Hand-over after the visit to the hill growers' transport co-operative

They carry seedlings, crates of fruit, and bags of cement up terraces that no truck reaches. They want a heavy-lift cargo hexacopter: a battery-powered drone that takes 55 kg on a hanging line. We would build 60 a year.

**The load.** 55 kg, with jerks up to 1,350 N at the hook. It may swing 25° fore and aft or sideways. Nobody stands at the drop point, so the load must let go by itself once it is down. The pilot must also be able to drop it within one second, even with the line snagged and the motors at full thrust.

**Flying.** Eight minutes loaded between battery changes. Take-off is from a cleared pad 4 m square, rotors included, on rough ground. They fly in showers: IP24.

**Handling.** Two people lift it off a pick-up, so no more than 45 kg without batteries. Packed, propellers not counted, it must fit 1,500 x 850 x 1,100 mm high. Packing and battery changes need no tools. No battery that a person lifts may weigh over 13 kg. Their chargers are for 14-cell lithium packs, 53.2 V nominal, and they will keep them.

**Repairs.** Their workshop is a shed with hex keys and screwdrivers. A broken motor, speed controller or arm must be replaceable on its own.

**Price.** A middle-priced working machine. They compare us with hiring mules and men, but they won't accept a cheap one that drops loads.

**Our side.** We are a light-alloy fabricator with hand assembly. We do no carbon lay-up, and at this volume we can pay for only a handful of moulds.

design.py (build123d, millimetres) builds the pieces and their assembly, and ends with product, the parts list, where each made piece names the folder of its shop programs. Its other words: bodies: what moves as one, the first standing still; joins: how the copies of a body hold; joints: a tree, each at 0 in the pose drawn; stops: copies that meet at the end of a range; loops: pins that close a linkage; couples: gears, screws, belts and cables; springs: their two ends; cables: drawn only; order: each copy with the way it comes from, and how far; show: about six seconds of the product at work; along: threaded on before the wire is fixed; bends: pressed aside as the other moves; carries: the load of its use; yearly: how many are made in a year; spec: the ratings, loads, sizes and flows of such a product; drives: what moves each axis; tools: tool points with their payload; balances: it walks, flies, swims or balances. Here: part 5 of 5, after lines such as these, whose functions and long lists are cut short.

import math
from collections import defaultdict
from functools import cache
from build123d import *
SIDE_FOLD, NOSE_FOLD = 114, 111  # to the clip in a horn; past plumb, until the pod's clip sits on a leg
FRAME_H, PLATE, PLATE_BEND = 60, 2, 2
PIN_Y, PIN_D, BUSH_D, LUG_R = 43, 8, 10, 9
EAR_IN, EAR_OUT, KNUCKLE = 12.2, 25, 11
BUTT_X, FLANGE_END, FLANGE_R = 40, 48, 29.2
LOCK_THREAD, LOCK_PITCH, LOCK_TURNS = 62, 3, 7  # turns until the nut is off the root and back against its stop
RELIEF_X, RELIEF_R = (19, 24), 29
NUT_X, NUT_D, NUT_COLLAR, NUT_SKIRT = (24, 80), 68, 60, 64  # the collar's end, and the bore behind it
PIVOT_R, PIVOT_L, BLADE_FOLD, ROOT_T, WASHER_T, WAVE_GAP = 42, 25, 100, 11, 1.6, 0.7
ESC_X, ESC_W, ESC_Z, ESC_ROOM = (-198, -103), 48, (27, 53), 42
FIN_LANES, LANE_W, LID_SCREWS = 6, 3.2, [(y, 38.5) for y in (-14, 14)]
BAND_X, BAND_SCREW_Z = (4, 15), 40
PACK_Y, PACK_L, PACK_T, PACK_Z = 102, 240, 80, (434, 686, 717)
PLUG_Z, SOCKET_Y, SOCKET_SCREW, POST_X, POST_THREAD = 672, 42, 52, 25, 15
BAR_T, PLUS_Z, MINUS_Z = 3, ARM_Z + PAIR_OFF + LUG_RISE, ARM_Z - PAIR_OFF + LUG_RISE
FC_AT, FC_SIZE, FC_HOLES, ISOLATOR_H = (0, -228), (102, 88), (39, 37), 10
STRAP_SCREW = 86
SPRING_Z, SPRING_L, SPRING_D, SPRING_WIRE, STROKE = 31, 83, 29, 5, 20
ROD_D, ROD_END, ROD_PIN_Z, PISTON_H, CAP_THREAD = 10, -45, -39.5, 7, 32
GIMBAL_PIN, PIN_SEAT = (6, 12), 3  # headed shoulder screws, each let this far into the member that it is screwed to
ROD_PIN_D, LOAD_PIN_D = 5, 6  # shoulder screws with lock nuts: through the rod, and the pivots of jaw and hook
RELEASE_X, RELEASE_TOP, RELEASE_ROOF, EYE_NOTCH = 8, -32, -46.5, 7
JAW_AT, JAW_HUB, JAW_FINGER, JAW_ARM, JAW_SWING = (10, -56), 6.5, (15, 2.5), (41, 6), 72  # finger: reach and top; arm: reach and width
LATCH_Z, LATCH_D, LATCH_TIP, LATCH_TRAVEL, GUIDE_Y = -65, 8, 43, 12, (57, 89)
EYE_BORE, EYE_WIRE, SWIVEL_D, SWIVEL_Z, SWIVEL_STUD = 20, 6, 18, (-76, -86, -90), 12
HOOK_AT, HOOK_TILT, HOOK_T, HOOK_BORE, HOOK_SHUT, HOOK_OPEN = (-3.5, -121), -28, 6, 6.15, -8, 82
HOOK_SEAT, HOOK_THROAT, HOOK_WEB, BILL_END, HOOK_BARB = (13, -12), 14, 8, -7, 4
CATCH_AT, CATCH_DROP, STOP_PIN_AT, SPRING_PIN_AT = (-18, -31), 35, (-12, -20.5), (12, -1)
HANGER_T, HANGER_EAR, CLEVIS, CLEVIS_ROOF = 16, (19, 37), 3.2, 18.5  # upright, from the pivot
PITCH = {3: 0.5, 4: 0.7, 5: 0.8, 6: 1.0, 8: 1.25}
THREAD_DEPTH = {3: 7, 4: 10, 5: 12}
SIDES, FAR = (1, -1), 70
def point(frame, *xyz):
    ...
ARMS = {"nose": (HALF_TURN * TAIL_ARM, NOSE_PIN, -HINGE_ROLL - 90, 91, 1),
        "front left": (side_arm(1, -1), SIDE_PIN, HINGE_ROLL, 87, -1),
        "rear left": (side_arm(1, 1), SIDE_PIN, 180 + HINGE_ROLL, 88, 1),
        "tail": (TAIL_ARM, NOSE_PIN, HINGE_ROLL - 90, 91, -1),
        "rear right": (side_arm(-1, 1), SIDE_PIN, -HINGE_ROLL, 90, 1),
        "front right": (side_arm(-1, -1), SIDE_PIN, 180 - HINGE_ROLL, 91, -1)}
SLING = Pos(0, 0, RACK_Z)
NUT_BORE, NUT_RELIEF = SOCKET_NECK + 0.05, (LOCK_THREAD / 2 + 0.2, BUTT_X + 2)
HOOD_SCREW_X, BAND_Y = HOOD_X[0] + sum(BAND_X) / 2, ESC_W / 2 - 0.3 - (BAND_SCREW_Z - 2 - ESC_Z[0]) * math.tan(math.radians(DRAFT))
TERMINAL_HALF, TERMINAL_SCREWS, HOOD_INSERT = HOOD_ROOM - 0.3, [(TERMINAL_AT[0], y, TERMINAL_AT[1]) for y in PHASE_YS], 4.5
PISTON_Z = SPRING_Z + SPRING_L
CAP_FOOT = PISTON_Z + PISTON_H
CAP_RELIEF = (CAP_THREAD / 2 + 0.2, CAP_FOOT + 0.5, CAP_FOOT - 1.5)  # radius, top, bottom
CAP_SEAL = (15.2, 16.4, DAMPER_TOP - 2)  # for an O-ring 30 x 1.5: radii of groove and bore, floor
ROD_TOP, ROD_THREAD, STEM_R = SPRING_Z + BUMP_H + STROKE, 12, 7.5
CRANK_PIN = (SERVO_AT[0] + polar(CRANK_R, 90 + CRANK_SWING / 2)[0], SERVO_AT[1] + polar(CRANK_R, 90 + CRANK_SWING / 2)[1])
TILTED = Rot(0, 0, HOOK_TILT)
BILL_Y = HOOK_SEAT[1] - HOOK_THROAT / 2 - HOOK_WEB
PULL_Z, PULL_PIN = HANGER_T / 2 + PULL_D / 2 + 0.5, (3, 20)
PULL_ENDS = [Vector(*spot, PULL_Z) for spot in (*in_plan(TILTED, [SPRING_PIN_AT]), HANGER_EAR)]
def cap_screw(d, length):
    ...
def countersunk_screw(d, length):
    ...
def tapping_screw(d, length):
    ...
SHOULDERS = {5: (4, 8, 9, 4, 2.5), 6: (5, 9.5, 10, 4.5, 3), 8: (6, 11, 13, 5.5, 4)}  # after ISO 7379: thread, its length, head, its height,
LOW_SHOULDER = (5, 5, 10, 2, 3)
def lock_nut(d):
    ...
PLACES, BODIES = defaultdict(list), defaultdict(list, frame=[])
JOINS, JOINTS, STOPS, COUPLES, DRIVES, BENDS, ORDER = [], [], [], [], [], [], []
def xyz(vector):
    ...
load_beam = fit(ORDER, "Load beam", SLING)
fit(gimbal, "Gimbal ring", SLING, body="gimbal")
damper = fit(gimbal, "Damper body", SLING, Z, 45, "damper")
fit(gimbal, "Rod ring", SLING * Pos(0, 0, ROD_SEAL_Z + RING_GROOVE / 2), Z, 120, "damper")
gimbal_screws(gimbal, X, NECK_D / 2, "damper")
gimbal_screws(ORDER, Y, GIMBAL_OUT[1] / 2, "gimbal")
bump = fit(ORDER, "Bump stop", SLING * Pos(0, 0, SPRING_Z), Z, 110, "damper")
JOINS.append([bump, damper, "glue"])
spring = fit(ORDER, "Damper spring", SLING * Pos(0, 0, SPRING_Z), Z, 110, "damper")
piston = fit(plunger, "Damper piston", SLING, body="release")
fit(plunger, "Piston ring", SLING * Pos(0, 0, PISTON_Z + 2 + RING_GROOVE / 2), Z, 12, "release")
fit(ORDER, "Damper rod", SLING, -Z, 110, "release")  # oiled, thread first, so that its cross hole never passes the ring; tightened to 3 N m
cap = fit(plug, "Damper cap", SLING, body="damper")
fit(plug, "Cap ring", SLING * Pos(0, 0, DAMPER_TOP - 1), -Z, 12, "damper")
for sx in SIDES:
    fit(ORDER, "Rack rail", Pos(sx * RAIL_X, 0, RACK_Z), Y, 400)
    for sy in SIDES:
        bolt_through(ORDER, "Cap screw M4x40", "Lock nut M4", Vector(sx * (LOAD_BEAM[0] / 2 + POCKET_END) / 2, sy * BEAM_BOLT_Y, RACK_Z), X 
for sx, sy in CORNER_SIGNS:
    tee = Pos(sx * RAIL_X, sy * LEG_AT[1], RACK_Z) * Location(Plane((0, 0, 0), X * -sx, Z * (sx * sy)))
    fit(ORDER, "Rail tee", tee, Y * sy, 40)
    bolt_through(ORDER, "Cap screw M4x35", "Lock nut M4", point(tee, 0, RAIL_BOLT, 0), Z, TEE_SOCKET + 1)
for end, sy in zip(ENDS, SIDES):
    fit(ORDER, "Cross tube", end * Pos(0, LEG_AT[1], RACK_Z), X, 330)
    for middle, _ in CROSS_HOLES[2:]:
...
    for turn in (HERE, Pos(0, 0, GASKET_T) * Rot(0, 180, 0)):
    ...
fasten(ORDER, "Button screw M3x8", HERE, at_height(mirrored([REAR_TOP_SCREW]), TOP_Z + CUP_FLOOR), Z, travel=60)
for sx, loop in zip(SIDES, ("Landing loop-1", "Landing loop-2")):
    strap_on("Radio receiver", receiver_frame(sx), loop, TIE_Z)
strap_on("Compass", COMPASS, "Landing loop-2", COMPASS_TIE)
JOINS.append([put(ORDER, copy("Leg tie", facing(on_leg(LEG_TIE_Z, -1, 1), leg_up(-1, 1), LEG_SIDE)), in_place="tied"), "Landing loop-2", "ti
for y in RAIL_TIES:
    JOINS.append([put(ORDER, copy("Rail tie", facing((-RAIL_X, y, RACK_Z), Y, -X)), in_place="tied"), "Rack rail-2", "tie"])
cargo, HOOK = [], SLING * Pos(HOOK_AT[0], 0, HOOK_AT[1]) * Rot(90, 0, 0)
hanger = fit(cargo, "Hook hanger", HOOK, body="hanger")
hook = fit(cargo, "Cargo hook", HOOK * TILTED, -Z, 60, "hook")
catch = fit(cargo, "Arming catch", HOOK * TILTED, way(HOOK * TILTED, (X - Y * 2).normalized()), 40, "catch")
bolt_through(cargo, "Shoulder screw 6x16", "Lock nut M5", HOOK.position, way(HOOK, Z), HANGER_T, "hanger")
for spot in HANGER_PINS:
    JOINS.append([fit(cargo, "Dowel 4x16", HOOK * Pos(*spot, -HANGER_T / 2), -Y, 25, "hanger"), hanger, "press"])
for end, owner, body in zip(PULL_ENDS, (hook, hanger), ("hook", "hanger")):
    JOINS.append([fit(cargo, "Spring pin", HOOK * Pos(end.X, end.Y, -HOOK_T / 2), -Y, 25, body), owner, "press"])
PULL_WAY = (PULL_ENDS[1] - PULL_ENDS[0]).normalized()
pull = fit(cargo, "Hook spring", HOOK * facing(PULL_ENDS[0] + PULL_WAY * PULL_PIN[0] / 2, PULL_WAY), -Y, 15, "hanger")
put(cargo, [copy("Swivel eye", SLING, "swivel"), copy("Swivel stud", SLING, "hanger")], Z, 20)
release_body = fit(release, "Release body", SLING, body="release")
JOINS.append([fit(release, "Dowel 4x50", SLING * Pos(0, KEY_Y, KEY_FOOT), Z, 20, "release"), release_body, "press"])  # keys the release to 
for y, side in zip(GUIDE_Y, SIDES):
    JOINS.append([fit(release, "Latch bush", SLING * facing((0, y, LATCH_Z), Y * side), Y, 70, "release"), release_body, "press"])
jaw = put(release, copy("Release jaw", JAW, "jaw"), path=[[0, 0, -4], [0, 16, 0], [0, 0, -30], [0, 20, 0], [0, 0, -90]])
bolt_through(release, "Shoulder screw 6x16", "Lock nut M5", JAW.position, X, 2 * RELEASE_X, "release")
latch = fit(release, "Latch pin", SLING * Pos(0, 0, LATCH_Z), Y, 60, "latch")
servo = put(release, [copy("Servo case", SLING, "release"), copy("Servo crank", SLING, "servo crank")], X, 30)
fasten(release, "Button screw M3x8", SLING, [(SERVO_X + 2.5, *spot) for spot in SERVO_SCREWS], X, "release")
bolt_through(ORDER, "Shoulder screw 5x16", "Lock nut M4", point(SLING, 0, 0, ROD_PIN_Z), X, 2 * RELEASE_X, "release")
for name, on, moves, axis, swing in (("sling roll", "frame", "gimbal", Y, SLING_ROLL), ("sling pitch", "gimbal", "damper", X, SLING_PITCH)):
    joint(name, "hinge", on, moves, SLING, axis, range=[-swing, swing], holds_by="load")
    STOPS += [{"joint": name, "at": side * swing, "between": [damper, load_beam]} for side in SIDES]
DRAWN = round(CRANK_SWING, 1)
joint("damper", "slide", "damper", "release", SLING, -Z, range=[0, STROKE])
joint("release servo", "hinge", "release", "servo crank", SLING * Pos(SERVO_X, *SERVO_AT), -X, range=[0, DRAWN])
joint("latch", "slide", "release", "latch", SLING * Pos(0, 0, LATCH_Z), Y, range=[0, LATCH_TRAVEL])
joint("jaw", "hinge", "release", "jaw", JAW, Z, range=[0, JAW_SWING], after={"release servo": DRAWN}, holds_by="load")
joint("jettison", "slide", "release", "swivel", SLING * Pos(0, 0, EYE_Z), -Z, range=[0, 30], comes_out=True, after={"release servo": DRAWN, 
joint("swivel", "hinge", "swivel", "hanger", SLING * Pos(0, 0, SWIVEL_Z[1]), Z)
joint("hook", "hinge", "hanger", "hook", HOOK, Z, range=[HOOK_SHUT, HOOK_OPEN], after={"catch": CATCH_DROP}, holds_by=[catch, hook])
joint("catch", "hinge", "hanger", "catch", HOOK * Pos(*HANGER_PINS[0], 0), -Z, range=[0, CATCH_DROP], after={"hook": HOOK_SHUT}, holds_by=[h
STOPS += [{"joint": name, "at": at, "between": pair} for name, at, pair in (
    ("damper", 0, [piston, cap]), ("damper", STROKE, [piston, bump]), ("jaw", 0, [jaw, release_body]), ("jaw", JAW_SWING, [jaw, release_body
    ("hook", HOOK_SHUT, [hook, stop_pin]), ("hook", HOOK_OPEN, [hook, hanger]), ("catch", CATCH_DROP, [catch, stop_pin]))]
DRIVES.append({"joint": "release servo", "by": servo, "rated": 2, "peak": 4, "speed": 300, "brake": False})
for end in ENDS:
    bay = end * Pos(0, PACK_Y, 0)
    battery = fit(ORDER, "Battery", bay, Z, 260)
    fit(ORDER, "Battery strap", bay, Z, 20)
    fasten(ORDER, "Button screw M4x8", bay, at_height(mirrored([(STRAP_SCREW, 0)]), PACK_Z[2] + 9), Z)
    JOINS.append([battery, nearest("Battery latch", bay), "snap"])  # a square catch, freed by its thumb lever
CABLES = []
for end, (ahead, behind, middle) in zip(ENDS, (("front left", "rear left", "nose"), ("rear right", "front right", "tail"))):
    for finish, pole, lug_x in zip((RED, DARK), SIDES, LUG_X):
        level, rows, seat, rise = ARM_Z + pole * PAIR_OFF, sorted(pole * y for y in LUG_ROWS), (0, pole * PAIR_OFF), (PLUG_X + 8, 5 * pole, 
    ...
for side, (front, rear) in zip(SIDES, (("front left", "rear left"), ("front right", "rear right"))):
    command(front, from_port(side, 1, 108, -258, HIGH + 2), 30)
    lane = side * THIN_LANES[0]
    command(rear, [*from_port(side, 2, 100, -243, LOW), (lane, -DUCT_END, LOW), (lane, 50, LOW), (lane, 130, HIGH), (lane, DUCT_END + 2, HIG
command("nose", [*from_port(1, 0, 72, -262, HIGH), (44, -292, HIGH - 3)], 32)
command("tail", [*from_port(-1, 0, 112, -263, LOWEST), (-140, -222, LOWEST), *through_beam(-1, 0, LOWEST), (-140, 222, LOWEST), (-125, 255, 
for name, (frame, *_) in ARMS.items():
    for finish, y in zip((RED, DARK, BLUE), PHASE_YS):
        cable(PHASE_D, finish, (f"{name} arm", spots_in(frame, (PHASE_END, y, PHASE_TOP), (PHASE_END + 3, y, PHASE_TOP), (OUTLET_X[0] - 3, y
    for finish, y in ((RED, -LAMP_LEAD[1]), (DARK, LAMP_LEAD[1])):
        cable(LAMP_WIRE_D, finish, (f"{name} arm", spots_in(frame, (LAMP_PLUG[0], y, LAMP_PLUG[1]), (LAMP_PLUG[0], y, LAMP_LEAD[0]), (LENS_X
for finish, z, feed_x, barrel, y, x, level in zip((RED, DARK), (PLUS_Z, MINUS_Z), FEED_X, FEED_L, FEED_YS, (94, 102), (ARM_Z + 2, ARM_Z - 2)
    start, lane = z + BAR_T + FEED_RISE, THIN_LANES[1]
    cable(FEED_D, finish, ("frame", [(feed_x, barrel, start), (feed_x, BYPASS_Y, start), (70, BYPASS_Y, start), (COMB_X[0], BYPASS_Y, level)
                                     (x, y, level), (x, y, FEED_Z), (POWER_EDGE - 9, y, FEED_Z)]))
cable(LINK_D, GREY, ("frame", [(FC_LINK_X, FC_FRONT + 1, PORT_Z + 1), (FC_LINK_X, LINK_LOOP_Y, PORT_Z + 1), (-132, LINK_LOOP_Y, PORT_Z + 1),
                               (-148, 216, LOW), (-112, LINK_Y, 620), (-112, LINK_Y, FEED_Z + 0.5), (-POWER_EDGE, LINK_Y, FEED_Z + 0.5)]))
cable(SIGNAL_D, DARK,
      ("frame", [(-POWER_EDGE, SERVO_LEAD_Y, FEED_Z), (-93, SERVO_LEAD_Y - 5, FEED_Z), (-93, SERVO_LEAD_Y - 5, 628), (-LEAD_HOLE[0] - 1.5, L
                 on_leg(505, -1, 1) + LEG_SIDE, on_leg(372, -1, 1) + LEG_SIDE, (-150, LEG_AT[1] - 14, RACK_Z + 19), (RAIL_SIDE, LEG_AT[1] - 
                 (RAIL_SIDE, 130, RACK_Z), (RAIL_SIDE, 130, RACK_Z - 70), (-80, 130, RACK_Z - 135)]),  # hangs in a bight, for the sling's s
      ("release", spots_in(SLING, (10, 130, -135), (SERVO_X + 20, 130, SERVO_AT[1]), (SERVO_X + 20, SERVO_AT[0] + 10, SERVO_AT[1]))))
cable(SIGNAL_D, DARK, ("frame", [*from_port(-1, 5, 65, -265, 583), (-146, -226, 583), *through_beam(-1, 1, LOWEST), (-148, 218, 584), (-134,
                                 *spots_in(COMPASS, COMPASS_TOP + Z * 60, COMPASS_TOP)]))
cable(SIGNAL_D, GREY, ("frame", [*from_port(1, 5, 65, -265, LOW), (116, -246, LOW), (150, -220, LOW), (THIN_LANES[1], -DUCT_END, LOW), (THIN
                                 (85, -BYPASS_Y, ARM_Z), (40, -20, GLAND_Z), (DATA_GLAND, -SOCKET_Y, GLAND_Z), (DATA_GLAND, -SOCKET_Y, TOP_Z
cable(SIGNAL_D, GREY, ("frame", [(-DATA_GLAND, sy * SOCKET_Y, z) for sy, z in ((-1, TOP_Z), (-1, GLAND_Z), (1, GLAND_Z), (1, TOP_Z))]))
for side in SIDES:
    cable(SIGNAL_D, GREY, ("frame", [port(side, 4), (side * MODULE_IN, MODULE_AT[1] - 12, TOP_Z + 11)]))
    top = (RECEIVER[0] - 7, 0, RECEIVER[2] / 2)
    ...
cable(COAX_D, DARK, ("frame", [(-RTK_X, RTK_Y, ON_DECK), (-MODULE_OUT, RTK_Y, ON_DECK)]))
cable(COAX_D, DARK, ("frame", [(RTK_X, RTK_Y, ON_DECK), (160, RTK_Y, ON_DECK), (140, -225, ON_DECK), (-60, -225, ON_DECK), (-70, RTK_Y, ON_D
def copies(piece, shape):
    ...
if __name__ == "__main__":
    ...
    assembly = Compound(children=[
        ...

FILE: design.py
        *copies("Cap screw M4x35", cap_screw(4, 35)),  # Cap screw M4x35
        *copies("Cap screw M4x40", cap_screw(4, 40)),  # Cap screw M4x40
        *copies("Cap screw M4x45", cap_screw(4, 45)),  # Cap screw M4x45
        *copies("Cap screw M5x14", cap_screw(5, 14)),  # Cap screw M5x14
        *copies("Cap screw M5x45", cap_screw(5, 45)),  # Cap screw M5x45
        *copies("Cap screw M6x75", cap_screw(6, 75)),  # Cap screw M6x75
        *copies("Cap screw M6x80", cap_screw(6, 80)),  # Cap screw M6x80
        *copies("Cap screw M8x16", cap_screw(8, 16)),  # Cap screw M8x16
        *copies("Countersunk screw M3x12", countersunk_screw(3, 12)),  # Countersunk screw M3x12
        *copies("Lock nut M4", lock_nut(4)),  # Lock nut M4
        *copies("Lock nut M5", lock_nut(5)),  # Lock nut M5
        *copies("Lock nut M6", lock_nut(6)),  # Lock nut M6
        *copies("Tapping screw 2.2x6.5", tapping_screw(2.2, 6.5)),  # Tapping screw 2.2x6.5
        *copies("Tapping screw 2.2x9.5", tapping_screw(2.2, 9.5)),  # Tapping screw 2.2x9.5
        *copies("Tapping screw 2.9x13", tapping_screw(2.9, 13)),  # Tapping screw 2.9x13
        *copies("Tapping screw 2.9x25", tapping_screw(2.9, 25)),  # Tapping screw 2.9x25
        *copies("Tapping screw 2.9x9.5", tapping_screw(2.9, 9.5)),  # Tapping screw 2.9x9.5
        *copies("Tapping screw 3.9x32", tapping_screw(3.9, 32)),  # Tapping screw 3.9x32
    ])


def made(folder, material, finish, **more):
    return {"folder": folder, "material": material, "finish": finish, **more}


def bought(name, finish, grams, **more):
    return {"bought": name, "finish": finish, "grams": grams, **more}


def standard(name):
    return {"bought": name, "finish": STAINLESS}


def thread(male, d, start, end, pitch=None):
    return {"male": male, "d": d, "pitch": pitch or PITCH[d], "from": list(start), "to": list(end)}


def shoulder_thread(length, sizes):
    return [thread(True, sizes[0], (0, 0, -length), (0, 0, -length - sizes[1]))]


def spin(turns):
    return {f"{name} rotor": 360 * turns * arm[4] for name, arm in ARMS.items()}


ALUMINIUM, STAINLESS = "aluminium 6061-T6", "stainless steel"
ANODISED, BLACK, YELLOW = "#1a1a1c anodised", "#1c1c1e plastic", "#ffb400 plastic"
STATOR = "frameless outrunner motor stator 108 x 20, 36 slots, 90 rpm/V, 53 V 2800 W, 6500 W peak, with moulded lead outlet"
SERVO = "waterproof standard servo 24 V, 4 N m, with crank"
SWIVEL = "ball-bearing swivel eye bolt M8, stainless, working load 200 kg"
BATTERY = "lithium polymer battery pack 14S 53.2 V 30 Ah with protection board, switch, pre-charge, interlock and CAN gauge"
STUD = thread(True, 5, (0, 0, 0), (0, 0, -8))
FOLDS = {j["name"]: j for j in JOINTS if j["name"].endswith("fold")}

product = {
    "name": "Heavy-lift cargo hexacopter, 55 kg slung load",
    "yearly": 60,
    "pieces": {
        "Floor": made("floor", "aluminium 5052-H32", ANODISED),
        "Front deck": made("front_deck", "aluminium 5052-H32", ANODISED),
        "Rear deck": made("rear_deck", "aluminium 5052-H32", ANODISED),
        "Centre deck": made("centre_deck", "aluminium 5052-H32", ANODISED),
        "Side beam": made("side_beam", ALUMINIUM, ANODISED),
        "Bulkhead": made("bulkhead", ALUMINIUM, ANODISED),
        "Left keel": made("left_keel", "aluminium 5052-H32", ANODISED),
        "Right keel": made("right_keel", "aluminium 5052-H32", ANODISED),
        "Corner block": made("corner_block", ALUMINIUM, ANODISED),
        "Nose block": made("nose_block", ALUMINIUM, ANODISED),
        "Left horn": made("left_horn", "PA12", BLACK),
        "Right horn": made("right_horn", "PA12", BLACK),
        "Horn liner": made("horn_liner", "rubber EPDM", "black rubber"),
        "Nose clip": made("nose_clip", "PA12", BLACK),
        "Tail clip": made("tail_clip", "PA12", BLACK),
        "Leg liner": made("leg_liner", "rubber EPDM", "black rubber"),
        "Front cover": made("front_cover", "PC-ABS", YELLOW),
        "Rear cover": made("rear_cover", "PC-ABS", YELLOW),
        "Cover insert": made("cover_insert", "aluminium 5052-H32", "grey paint"),
        "End lug": made("end_lug", "PA12", BLACK),
        "Side lug": made("side_lug", "PA12", BLACK),
        "Vent filter": made("vent_filter", "foam", "black rubber"),
        "Front gasket": made("front_gasket", "foam", "black rubber"),
        "Rear gasket": made("rear_gasket", "foam", "black rubber"),
        "Hinge root": made("hinge_root", ALUMINIUM, ANODISED, threads=[thread(True, LOCK_THREAD, (RELIEF_X[1], 0, 0), (BUTT_X, 0, 0), LOCK_PITCH)]),
        "Hinge socket": made("hinge_socket", ALUMINIUM, ANODISED),
        "Root guard": made("root_guard", "PA12", BLACK),
        "Tube guard": made("tube_guard", "PA12", BLACK),
        "Root bush": made("root_bush", "rubber EPDM", "black rubber"),
        "Lock nut M62": made("lock_nut", ALUMINIUM, "nickel", threads=[thread(False, LOCK_THREAD, (NUT_X[0], 0, 0), (NUT_RELIEF[1], 0, 0), LOCK_PITCH)]),
        "Grip shell": made("grip_shell", "PA6-GF30", BLACK),
        "Motor mount": made("motor_mount", ALUMINIUM, ANODISED),
        "Motor base": made("motor_base", ALUMINIUM, ANODISED),
        "Bearing spacer": made("bearing_spacer", ALUMINIUM, "aluminium"),
        "Bearing cap": made("bearing_cap", ALUMINIUM, ANODISED),
        "Motor shaft": made("motor_shaft", "stainless steel 303", "stainless steel"),
        "Rotor bell": made("rotor_bell", ALUMINIUM, ANODISED),
        "Cooling cover": made("cooling_cover", "PA12", BLACK),
        "Propeller hub": made("propeller_hub", "aluminium 7075-T6", ANODISED),
        "Clamp plate": made("clamp_plate", "aluminium 7075-T6", ANODISED),
        "Controller lid": made("controller_lid", ALUMINIUM, ANODISED),
        "Controller saddle": made("controller_saddle", "PA6-GF30", BLACK),
        "Lead hood": made("lead_hood", "PA12", BLACK),
        "Controller strap": made("controller_strap", "PA12", BLACK),
        "Lamp lens": made("lamp_lens", "PC", "clear"),
        "Lamp board": made("lamp_board", "FR4", "white paint"),
        "Landing loop": made("landing_loop", ALUMINIUM, "black paint"),
        "Leg sleeve": made("leg_sleeve", ALUMINIUM, "black paint"),
        "Leg flange": made("leg_flange", ALUMINIUM, "black paint"),
        "Foot shell": made("foot_shell", "rubber EPDM", "black rubber"),
        "Leg tee": made("leg_tee", "PA12", BLACK),
        "Rail tee": made("rail_tee", "PA12", BLACK),
        "Cross tube": made("cross_tube", ALUMINIUM, ANODISED),
        "Rack rail": made("rack_rail", ALUMINIUM, ANODISED),
        "Load beam": made("load_beam", ALUMINIUM, ANODISED),
        "Gimbal ring": made("gimbal_ring", "aluminium 7075-T6", "aluminium"),
        "Damper body": made("damper_body", ALUMINIUM, ANODISED, threads=[thread(False, CAP_THREAD, (0, 0, CAP_SEAL[2]), (0, 0, CAP_RELIEF[1]), 1)]),
        "Damper piston": made("damper_piston", ALUMINIUM, "aluminium", threads=[thread(False, 8, (0, 0, ROD_TOP), (0, 0, ROD_TOP + ROD_THREAD + 4))]),
        "Damper rod": made("damper_rod", "stainless steel 420", "stainless steel", threads=[thread(True, 8, (0, 0, ROD_TOP + 2.5), (0, 0, ROD_TOP + ROD_THREAD))]),
        "Damper cap": made("damper_cap", ALUMINIUM, ANODISED, threads=[thread(True, CAP_THREAD, (0, 0, CAP_FOOT), (0, 0, CAP_SEAL[2]), 1)]),
        "Damper spring": made("damper_spring", "spring steel", "steel"),
        "Release body": made("release_body", "aluminium 7075-T6", "aluminium"),
        "Release jaw": made("release_jaw", "stainless steel 420", "stainless steel"),
        "Latch pin": made("latch_pin", "stainless steel 420", "stainless steel"),
        "Hook hanger": made("hook_hanger", "aluminium 7075-T6", "aluminium"),
        "Cargo hook": made("cargo_hook", "stainless steel 420", "stainless steel"),
        "Arming catch": made("arming_catch", "stainless steel 420", "stainless steel"),
        "Hook spring": made("hook_spring", "stainless steel 304", "stainless steel"),
        "Battery guide": made("battery_guide", "PA12", BLACK),
        "Battery latch": made("battery_latch", "PA12", BLACK),
        "Bus bar": made("bus_bar", "copper", "tin"),
        "Return bar": made("return_bar", "copper", "tin"),
        "Bus tray": made("bus_tray", "PA12", BLACK),
        "Bus hatch": made("bus_hatch", "PC", BLACK),
        "Lead clamp": made("lead_clamp", "PA12", BLACK),
        "Lead post": made("lead_post", "PA12", BLACK),
        "Duct bush": made("duct_bush", "rubber EPDM", "black rubber"),
        "Inertia plate": made("inertia_plate", "stainless steel 304", "stainless steel"),
        "Flight controller": made("flight_controller", "FR4", "green paint"),
        "Power board": made("power_board", "FR4", "green paint"),
        "Long tube": bought("carbon fibre tube 45 x 41 x 831, cut and drilled", "#2c2c2e plastic", 345),
        "Short tube": bought("carbon fibre tube 45 x 41 x 483, cut and drilled", "#2c2c2e plastic", 199),
        "Stator": bought(STATOR, "steel", 470),
        "Winding": bought(STATOR, "copper", 290),  # one part with the stator, drawn apart for its material
        "Magnet ring": bought("frameless outrunner motor rotor, 120 mm yoke with 42 magnets", "blackened steel", 365),
        "Bearing outer ring": {"bought": "BEARING 6002"},
        "Bearing inner ring": {"bought": "BEARING 6002"},
        "Shaft clip": {"bought": "DIN6799 12"},
        "Shaft shim": bought("steel shim washer 15 x 20, 0.1 to 0.6 thick, picked so that the clip just enters", "steel", 0.3),
        "Preload spring": bought("bearing preload wave spring 26.5 x 32, free 3, 80 N at 1.5", "steel", 1),
        "Arm plug": bought("keyed latching plug, 2 power contacts 100 V 150 A and 3 signal contacts", BLACK, 20),
        "Anticlockwise blade": bought("folding propeller blade 43 x 14 in, anticlockwise, carbon-filled nylon", "#3a3a3c plastic", 150),
        "Clockwise blade": bought("folding propeller blade 43 x 14 in, clockwise, carbon-filled nylon", "#3a3a3c plastic", 150),
        "Speed controller": bought("potted speed controller module for 14 cells, 100 V transistors, 120 A, 180 A peak, with keyed input socket, three M4 phase terminals and 12 V lamp output", BLACK, 130,
                                   threads=[thread(False, 3, (ESC_X[0] + 3, *spot), (ESC_X[0] + 3 + THREAD_DEPTH[3], *spot)) for spot in LID_SCREWS]
                                   + [thread(False, 3, *((HOOD_SCREW_X, side * y, BAND_SCREW_Z) for y in (TERMINAL_HALF, TERMINAL_HALF - HOOD_INSERT))) for side in SIDES]
                                   + [thread(False, 4, (x, y, z), (x, y, z - 6)) for x, y, z in TERMINAL_SCREWS]),
        "Hinge bush": bought("flanged polymer plain bush 8 x 10 x 11", "#d8c98a plastic", 0.6),
        "Latch bush": bought("wrapped stainless plain bush with PTFE lining 8 x 10 x 8", STAINLESS, 1.5),
        "Nylon washer": {"bought": "NYLON M8"},
        "Wave washer": {"bought": "DIN137 M8"},
        "Shoulder screw 8x25": bought("shoulder screw ISO 7379 8 x 25, class 12.9, zinc flake", "zinc steel", 17, threads=shoulder_thread(PIVOT_L, SHOULDERS[PIN_D])),
        "Shoulder screw 8x50": bought("shoulder screw ISO 7379 8 x 50, A2", STAINLESS, 27, threads=shoulder_thread(2 * EAR_OUT, SHOULDERS[PIN_D])),
        "Shoulder screw 5x16": bought("shoulder screw 5 x 16, M4, class 12.9, zinc flake", "zinc steel", 5, threads=shoulder_thread(2 * RELEASE_X, SHOULDERS[ROD_PIN_D])),
        "Shoulder screw 6x16": bought("shoulder screw 6 x 16, M5, class 12.9, zinc flake", "zinc steel", 7, threads=shoulder_thread(HANGER_T, SHOULDERS[LOAD_PIN_D])),
        "Gimbal screw 6x12": bought("low-head shoulder screw 6 x 12, M5 x 5 with locking patch, hardened stainless", STAINLESS, 4, threads=shoulder_thread(GIMBAL_PIN[1], LOW_SHOULDER)),
        "Dowel 4x8": standard("ISO2338 4x8"),
        "Dowel 4x16": standard("ISO2338 4x16"),
        "Dowel 4x50": standard("ISO2338 4x50"),
        "Dowel 6x8": standard("ISO2338 6x8"),
        "Dowel 6x16": standard("ISO2338 6x16"),
        "Piston ring": {"bought": "ORING 26.3x2"},
        "Rod ring": {"bought": "ORING 9.6x2"},
        "Cap ring": {"bought": "ORING 30x1.5"},
        "Drag ring": {"bought": "ORING 52x2"},
        "Bump stop": bought("hollow rubber buffer 16 x 10.5 x 12, NBR 80 Shore A", "black rubber", 2, material="rubber NBR"),
        "Swivel eye": bought(SWIVEL, STAINLESS, 34),
        "Swivel stud": bought(SWIVEL, STAINLESS, 14, threads=[thread(True, 8, (0, 0, SWIVEL_Z[2]), (0, 0, SWIVEL_Z[2] - SWIVEL_STUD))]),
        "Spring pin": bought("grooved pin with neck DIN 1469 3 x 20, stainless", STAINLESS, 1),
        "Servo case": bought(SERVO, BLACK, 72),
        "Servo crank": bought(SERVO, "aluminium", 2),
        "Battery": bought(BATTERY, "#c9cacc plastic", 11660,
                          threads=[thread(False, 4, (side * STRAP_SCREW, 0, PACK_Z[2] + 6), (side * STRAP_SCREW, 0, PACK_Z[2] - 2)) for side in SIDES]),  # pouch cells in a hard resin case; both poles lie in its one plug
        "Battery strap": bought("rubber carrying strap 190 x 20 with steel core", "black rubber", 35),
        "Battery socket": bought("finger-proof battery socket 100 V, 300 A, 450 A peak, with floating contacts, CAN and interlock pins and M8 posts", BLACK, 210,
                                threads=[thread(False, 8, (side * POST_X, SOCKET_Y, z + BAR_T), (side * POST_X, SOCKET_Y, z + BAR_T + POST_THREAD)) for side, z in zip(SIDES, (PLUS_Z, MINUS_Z))]),
        "Cable lug": bought("tinned copper crimp lug 10 mm2, M5", "tin", 5),
        "Phase lug": bought("tinned copper crimp lug 6 mm2, M4, narrow tongue", "tin", 2),
        "Telemetry modem": bought("dual-antenna telemetry modem 2.4 GHz, 5 V 2 W", "aluminium", 45),
        "RTK receiver": bought("dual-antenna RTK GNSS receiver 5 V 1 W", "aluminium", 45),
        "RTK antenna": bought("helical GNSS antenna with M5 stud", BLACK, 25, threads=[STUD]),
        "Telemetry antenna": bought("stub antenna 2.4 GHz with M5 stud", BLACK, 14, threads=[STUD]),
        "Radio receiver": bought("radio receiver 2.4 GHz, 5 V 0.5 W", BLACK, 28),
        "Compass": bought("potted three-axis compass with CAN lead, 5 V 0.2 W", BLACK, 16),
        "Grommet": bought("EPDM push-in cable grommet 9 x 13 x 2", "black rubber", 1, material="rubber EPDM"),
        "Window guard": bought("EPDM edge trim for 2 mm sheet, 270 long", "black rubber", 4, material="rubber EPDM"),
        "Clinch nut M3": standard("CLINCH M3"),
        "Clinch nut M4": standard("CLINCH M4"),
        "Clinch nut M5": standard("CLINCH M5"),
        "Deck post": bought("aluminium hexagon spacer M4 x 60, 7 across flats", "aluminium", 6,
                           threads=[thread(False, 4, (0, 0, z), (0, 0, z + inward * 12)) for z, inward in ((0, 1), (FRAME_H, -1))]),
        "Fused terminal": bought("M4 ring terminal with in-line fuse 5 A 125 V", "#c0281e plastic", 4),
        "Ring terminal": bought("insulated M4 ring terminal 1.5 mm2", BLACK, 2),
        "Leg tie": bought("nylon cable tie 4.6 x 150", BLACK, 1, flexible=True),
        "Rail tie": bought("nylon cable tie 4.6 x 120", BLACK, 1, flexible=True),
        "Cable tie": bought("nylon cable tie 4.6 x 200", BLACK, 1, flexible=True),
        "Blade strap": bought("thin back-to-back hook-and-loop strap 20 x 600 x 1", BLACK, 8, flexible=True),
        "Isolator": bought("silicone gel bobbin mount 10 x 10, 0.8 N/mm, M3 male and female", "white rubber", 2,
                          threads=[thread(True, 3, (0, 0, 0), (0, 0, -6)), thread(False, 3, (0, 0, ISOLATOR_H), (0, 0, ISOLATOR_H - 5))]),
        "Board spacer": bought("aluminium spacer 3.2 x 6 x 3", "aluminium", 0.2),
        "Standoff M3x8": standard("STANDOFF M3x8"),
        "Button screw M3x6": standard("ISO7380 M3x6"),
        "Button screw M3x8": standard("ISO7380 M3x8"),
        "Button screw M3x12": standard("ISO7380 M3x12"),
        "Button screw M4x10": standard("ISO7380 M4x10"),
        "Button screw M4x12": standard("ISO7380 M4x12"),
        "Button screw M4x6": standard("ISO7380 M4x6"),
        "Button screw M4x8": standard("ISO7380 M4x8"),
        "Button screw M5x8": standard("ISO7380 M5x8"),
        "Button screw M5x12": standard("ISO7380 M5x12"),
        "Button screw M5x16": standard("ISO7380 M5x16"),
        "Cap screw M4x16": standard("ISO4762 M4x16"),
        "Cap screw M4x20": standard("ISO4762 M4x20"),
        "Cap screw M4x35": standard("ISO4762 M4x35"),
        "Cap screw M4x40": standard("ISO4762 M4x40"),
        "Cap screw M4x45": standard("ISO4762 M4x45"),
        "Cap screw M5x14": standard("ISO4762 M5x14"),
        "Cap screw M5x45": standard("ISO4762 M5x45"),
        "Cap screw M6x75": standard("ISO4762 M6x75"),
        "Cap screw M6x80": standard("ISO4762 M6x80"),
        "Cap screw M8x16": standard("ISO4762 M8x16"),
        "Countersunk screw M3x12": standard("ISO10642 M3x12"),
        "Lock nut M4": standard("ISO10511 M4"),
        "Lock nut M5": standard("ISO7040 M5"),
        "Lock nut M6": standard("ISO7040 M6"),
        "Tapping screw 2.2x6.5": standard("TAPPING 2.2x6.5"),
        "Tapping screw 2.2x9.5": standard("TAPPING 2.2x9.5"),
        "Tapping screw 2.9x13": standard("TAPPING 2.9x13"),
        "Tapping screw 2.9x25": standard("TAPPING 2.9x25"),
        "Tapping screw 2.9x9.5": standard("TAPPING 2.9x9.5"),
        "Tapping screw 3.9x32": standard("TAPPING 3.9x32"),
    },

    "bodies": dict(BODIES),
    "joins": JOINS,  # every screw in a tapped metal hole, the damper's rod and the swivel's stud are set with threadlocker, which is not listed
    "joints": JOINTS,
    "stops": STOPS,
    "couples": COUPLES,
    "loops": [{"between": ["latch", "servo crank"], "type": "slot", "at": xyz(point(SLING, 6, *CRANK_PIN)), "axis": [1, 0, 0], "along": [0, 0, 1]}],
    "springs": [{"copy": spring, "from": ["damper", xyz(point(SLING, 0, 0, SPRING_Z))], "to": ["release", xyz(point(SLING, 0, 0, PISTON_Z))]},
                {"copy": pull, "from": ["hook", xyz(point(HOOK, *PULL_ENDS[0] + PULL_WAY * PULL_PIN[0] / 2))], "to": ["hanger", xyz(point(HOOK, *PULL_ENDS[1] - PULL_WAY * PULL_PIN[0] / 2))]}],
    "bends": BENDS,
    "drives": DRIVES,
    "tools": [{"on": hook, "at": xyz(point(HOOK * TILTED, HOOK_SEAT[0], BILL_Y + HOOK_WEB, 0)), "payload_kg": 55}],
    "carries": [{"on": [hook], "newtons": 540}],
    "balances": True,
    # Rails
    #   53.2 V (60.9 V full): two 14S packs in parallel, through sockets of 300 A (450 A peak) each and two 3 mm copper bus bars; 280 A in loaded
    #     hover, 680 A at peak. Each pack has its own switch and short-circuit trip. It stays off until its interlock pin is home and its button is
    #     pressed, then pre-charges the bus, and does not close onto a bus that is over 1 V off its own. It reports its current over CAN.
    #   24 V, 3 x 1 A: three converters on the power board, each with its own fuse and clamp. The board is fed by a 1.5 mm2 pair, with a 5 A fuse at the plus bar.
    #     One is the servo's. The other two feed the flight controller, each by its own pair of cores and 3 A contacts in the link: 0.33 A when one is left alone.
    #   5.5 V, 2 x 3 A: on the flight controller, a converter for each of those feeds, joined by diodes. Either carries the avionics' 1.14 A,
    #     and 2.1 A (0.6 A at 24 V) with an outside lead shorted.
    #   5 V, 6 x 0.5 A: each socket that feeds an outside lead has its own short-circuit-proof regulator, so a short costs only that unit.
    #   3.3 V, 0.3 A: regulator on the flight controller.
    # Loads
    #   Six motors, each drawing 47 A in loaded hover and 113 A at peak through its own speed controller (120 A, 180 A peak) and three
    #     6 mm2 phase leads, whose lugs are screwed to it under the hood. A sleeved 10 mm2 silicone pair runs uncut from the bus lugs through comb,
    #     side beam, hinge and tube, where it is spring-coiled, to the arm's plug in the controller; a 3-core lead in the same plug brings the command
    #     from the flight controller and returns the speed to an input of its own. The motors have no brake and no encoder, and their circuits no fuse.
    #   Six lamps, 12 V, 75 mA: a pair of wires from the speed controller's lamp output.
    #   Release servo, 24 V, 1 A at stall: 3-core lead from the power board; its command comes over the link.
    #   Flight controller (two inertial sensors of different make, barometer), 24 V: 6-core link from the power board, with the pack voltage divided down.
    #   Compass, 5 V 0.04 A, and the gauges of both packs: a 4-core CAN lead to each side of the flight controller.
    #   RTK receiver (0.2 A), telemetry modem (0.4 A) and two radio receivers (0.1 A each), 5 V: a 4-core lead each from the flight controller; coax to the four antennas.
    # Stop: the disarm command from either transmitter cuts all six drives; the packs' buttons isolate the aircraft.
    # The thin leads are drawn up to their sockets on the boards, without their plugs
    "cables": CABLES,
    "order": ORDER,
    "show": [
        {"move": {**spin(1), "damper": 4, "hook": HOOK_SHUT}, "seconds": 0.5},
        {"move": {**spin(2), "damper": 8, "catch": CATCH_DROP}, "seconds": 0.3, "steady": True},
        {"move": {**spin(5), "damper": 16, "sling roll": 22, "sling pitch": -15, "swivel": 180}, "seconds": 0.9, "steady": True},
        {"move": {**spin(8), "damper": 8, "sling roll": -18, "sling pitch": 15, "swivel": 360}, "seconds": 0.9, "steady": True},
        {"move": {**spin(9), "damper": 0, "sling roll": 0, "sling pitch": 0, "hook": HOOK_OPEN}, "seconds": 0.7},
        {"move": {"release servo": DRAWN}, "seconds": 0.3},
        {"move": {"jaw": JAW_SWING}, "seconds": 0.2},
        {"move": {"jettison": 30}, "seconds": 0.2},
        {"move": {"jettison": 0}, "seconds": 0.2},
        {"move": {"jaw": 0}, "seconds": 0.2},
        {"move": {"release servo": 0, **{k: v for j in FOLDS.values() for k, v in j["after"].items()}}, "seconds": 0.8},
        {"move": {"nose fold": NOSE_FOLD, "tail fold": NOSE_FOLD, "rear left fold": SIDE_FOLD, "rear right fold": SIDE_FOLD}, "seconds": 0.9},
        {"move": {"front left fold": SIDE_FOLD, "front right fold": SIDE_FOLD}, "seconds": 0.9},
    ],
    "spec": {
        "grams": 55900,
        "volts": 53.2,
        "watts": 15000,  # an estimate for loaded hover
        "ip": 24,
        "work": [{"drive": "release servo", "by": "motor", "out": "latch", "travel": LATCH_TRAVEL, "newtons": 260, "rated": 2000}],
        "loads": [{"on": hook, "newtons": 1350}],  # 2.5 g on 55 kg
    },
}
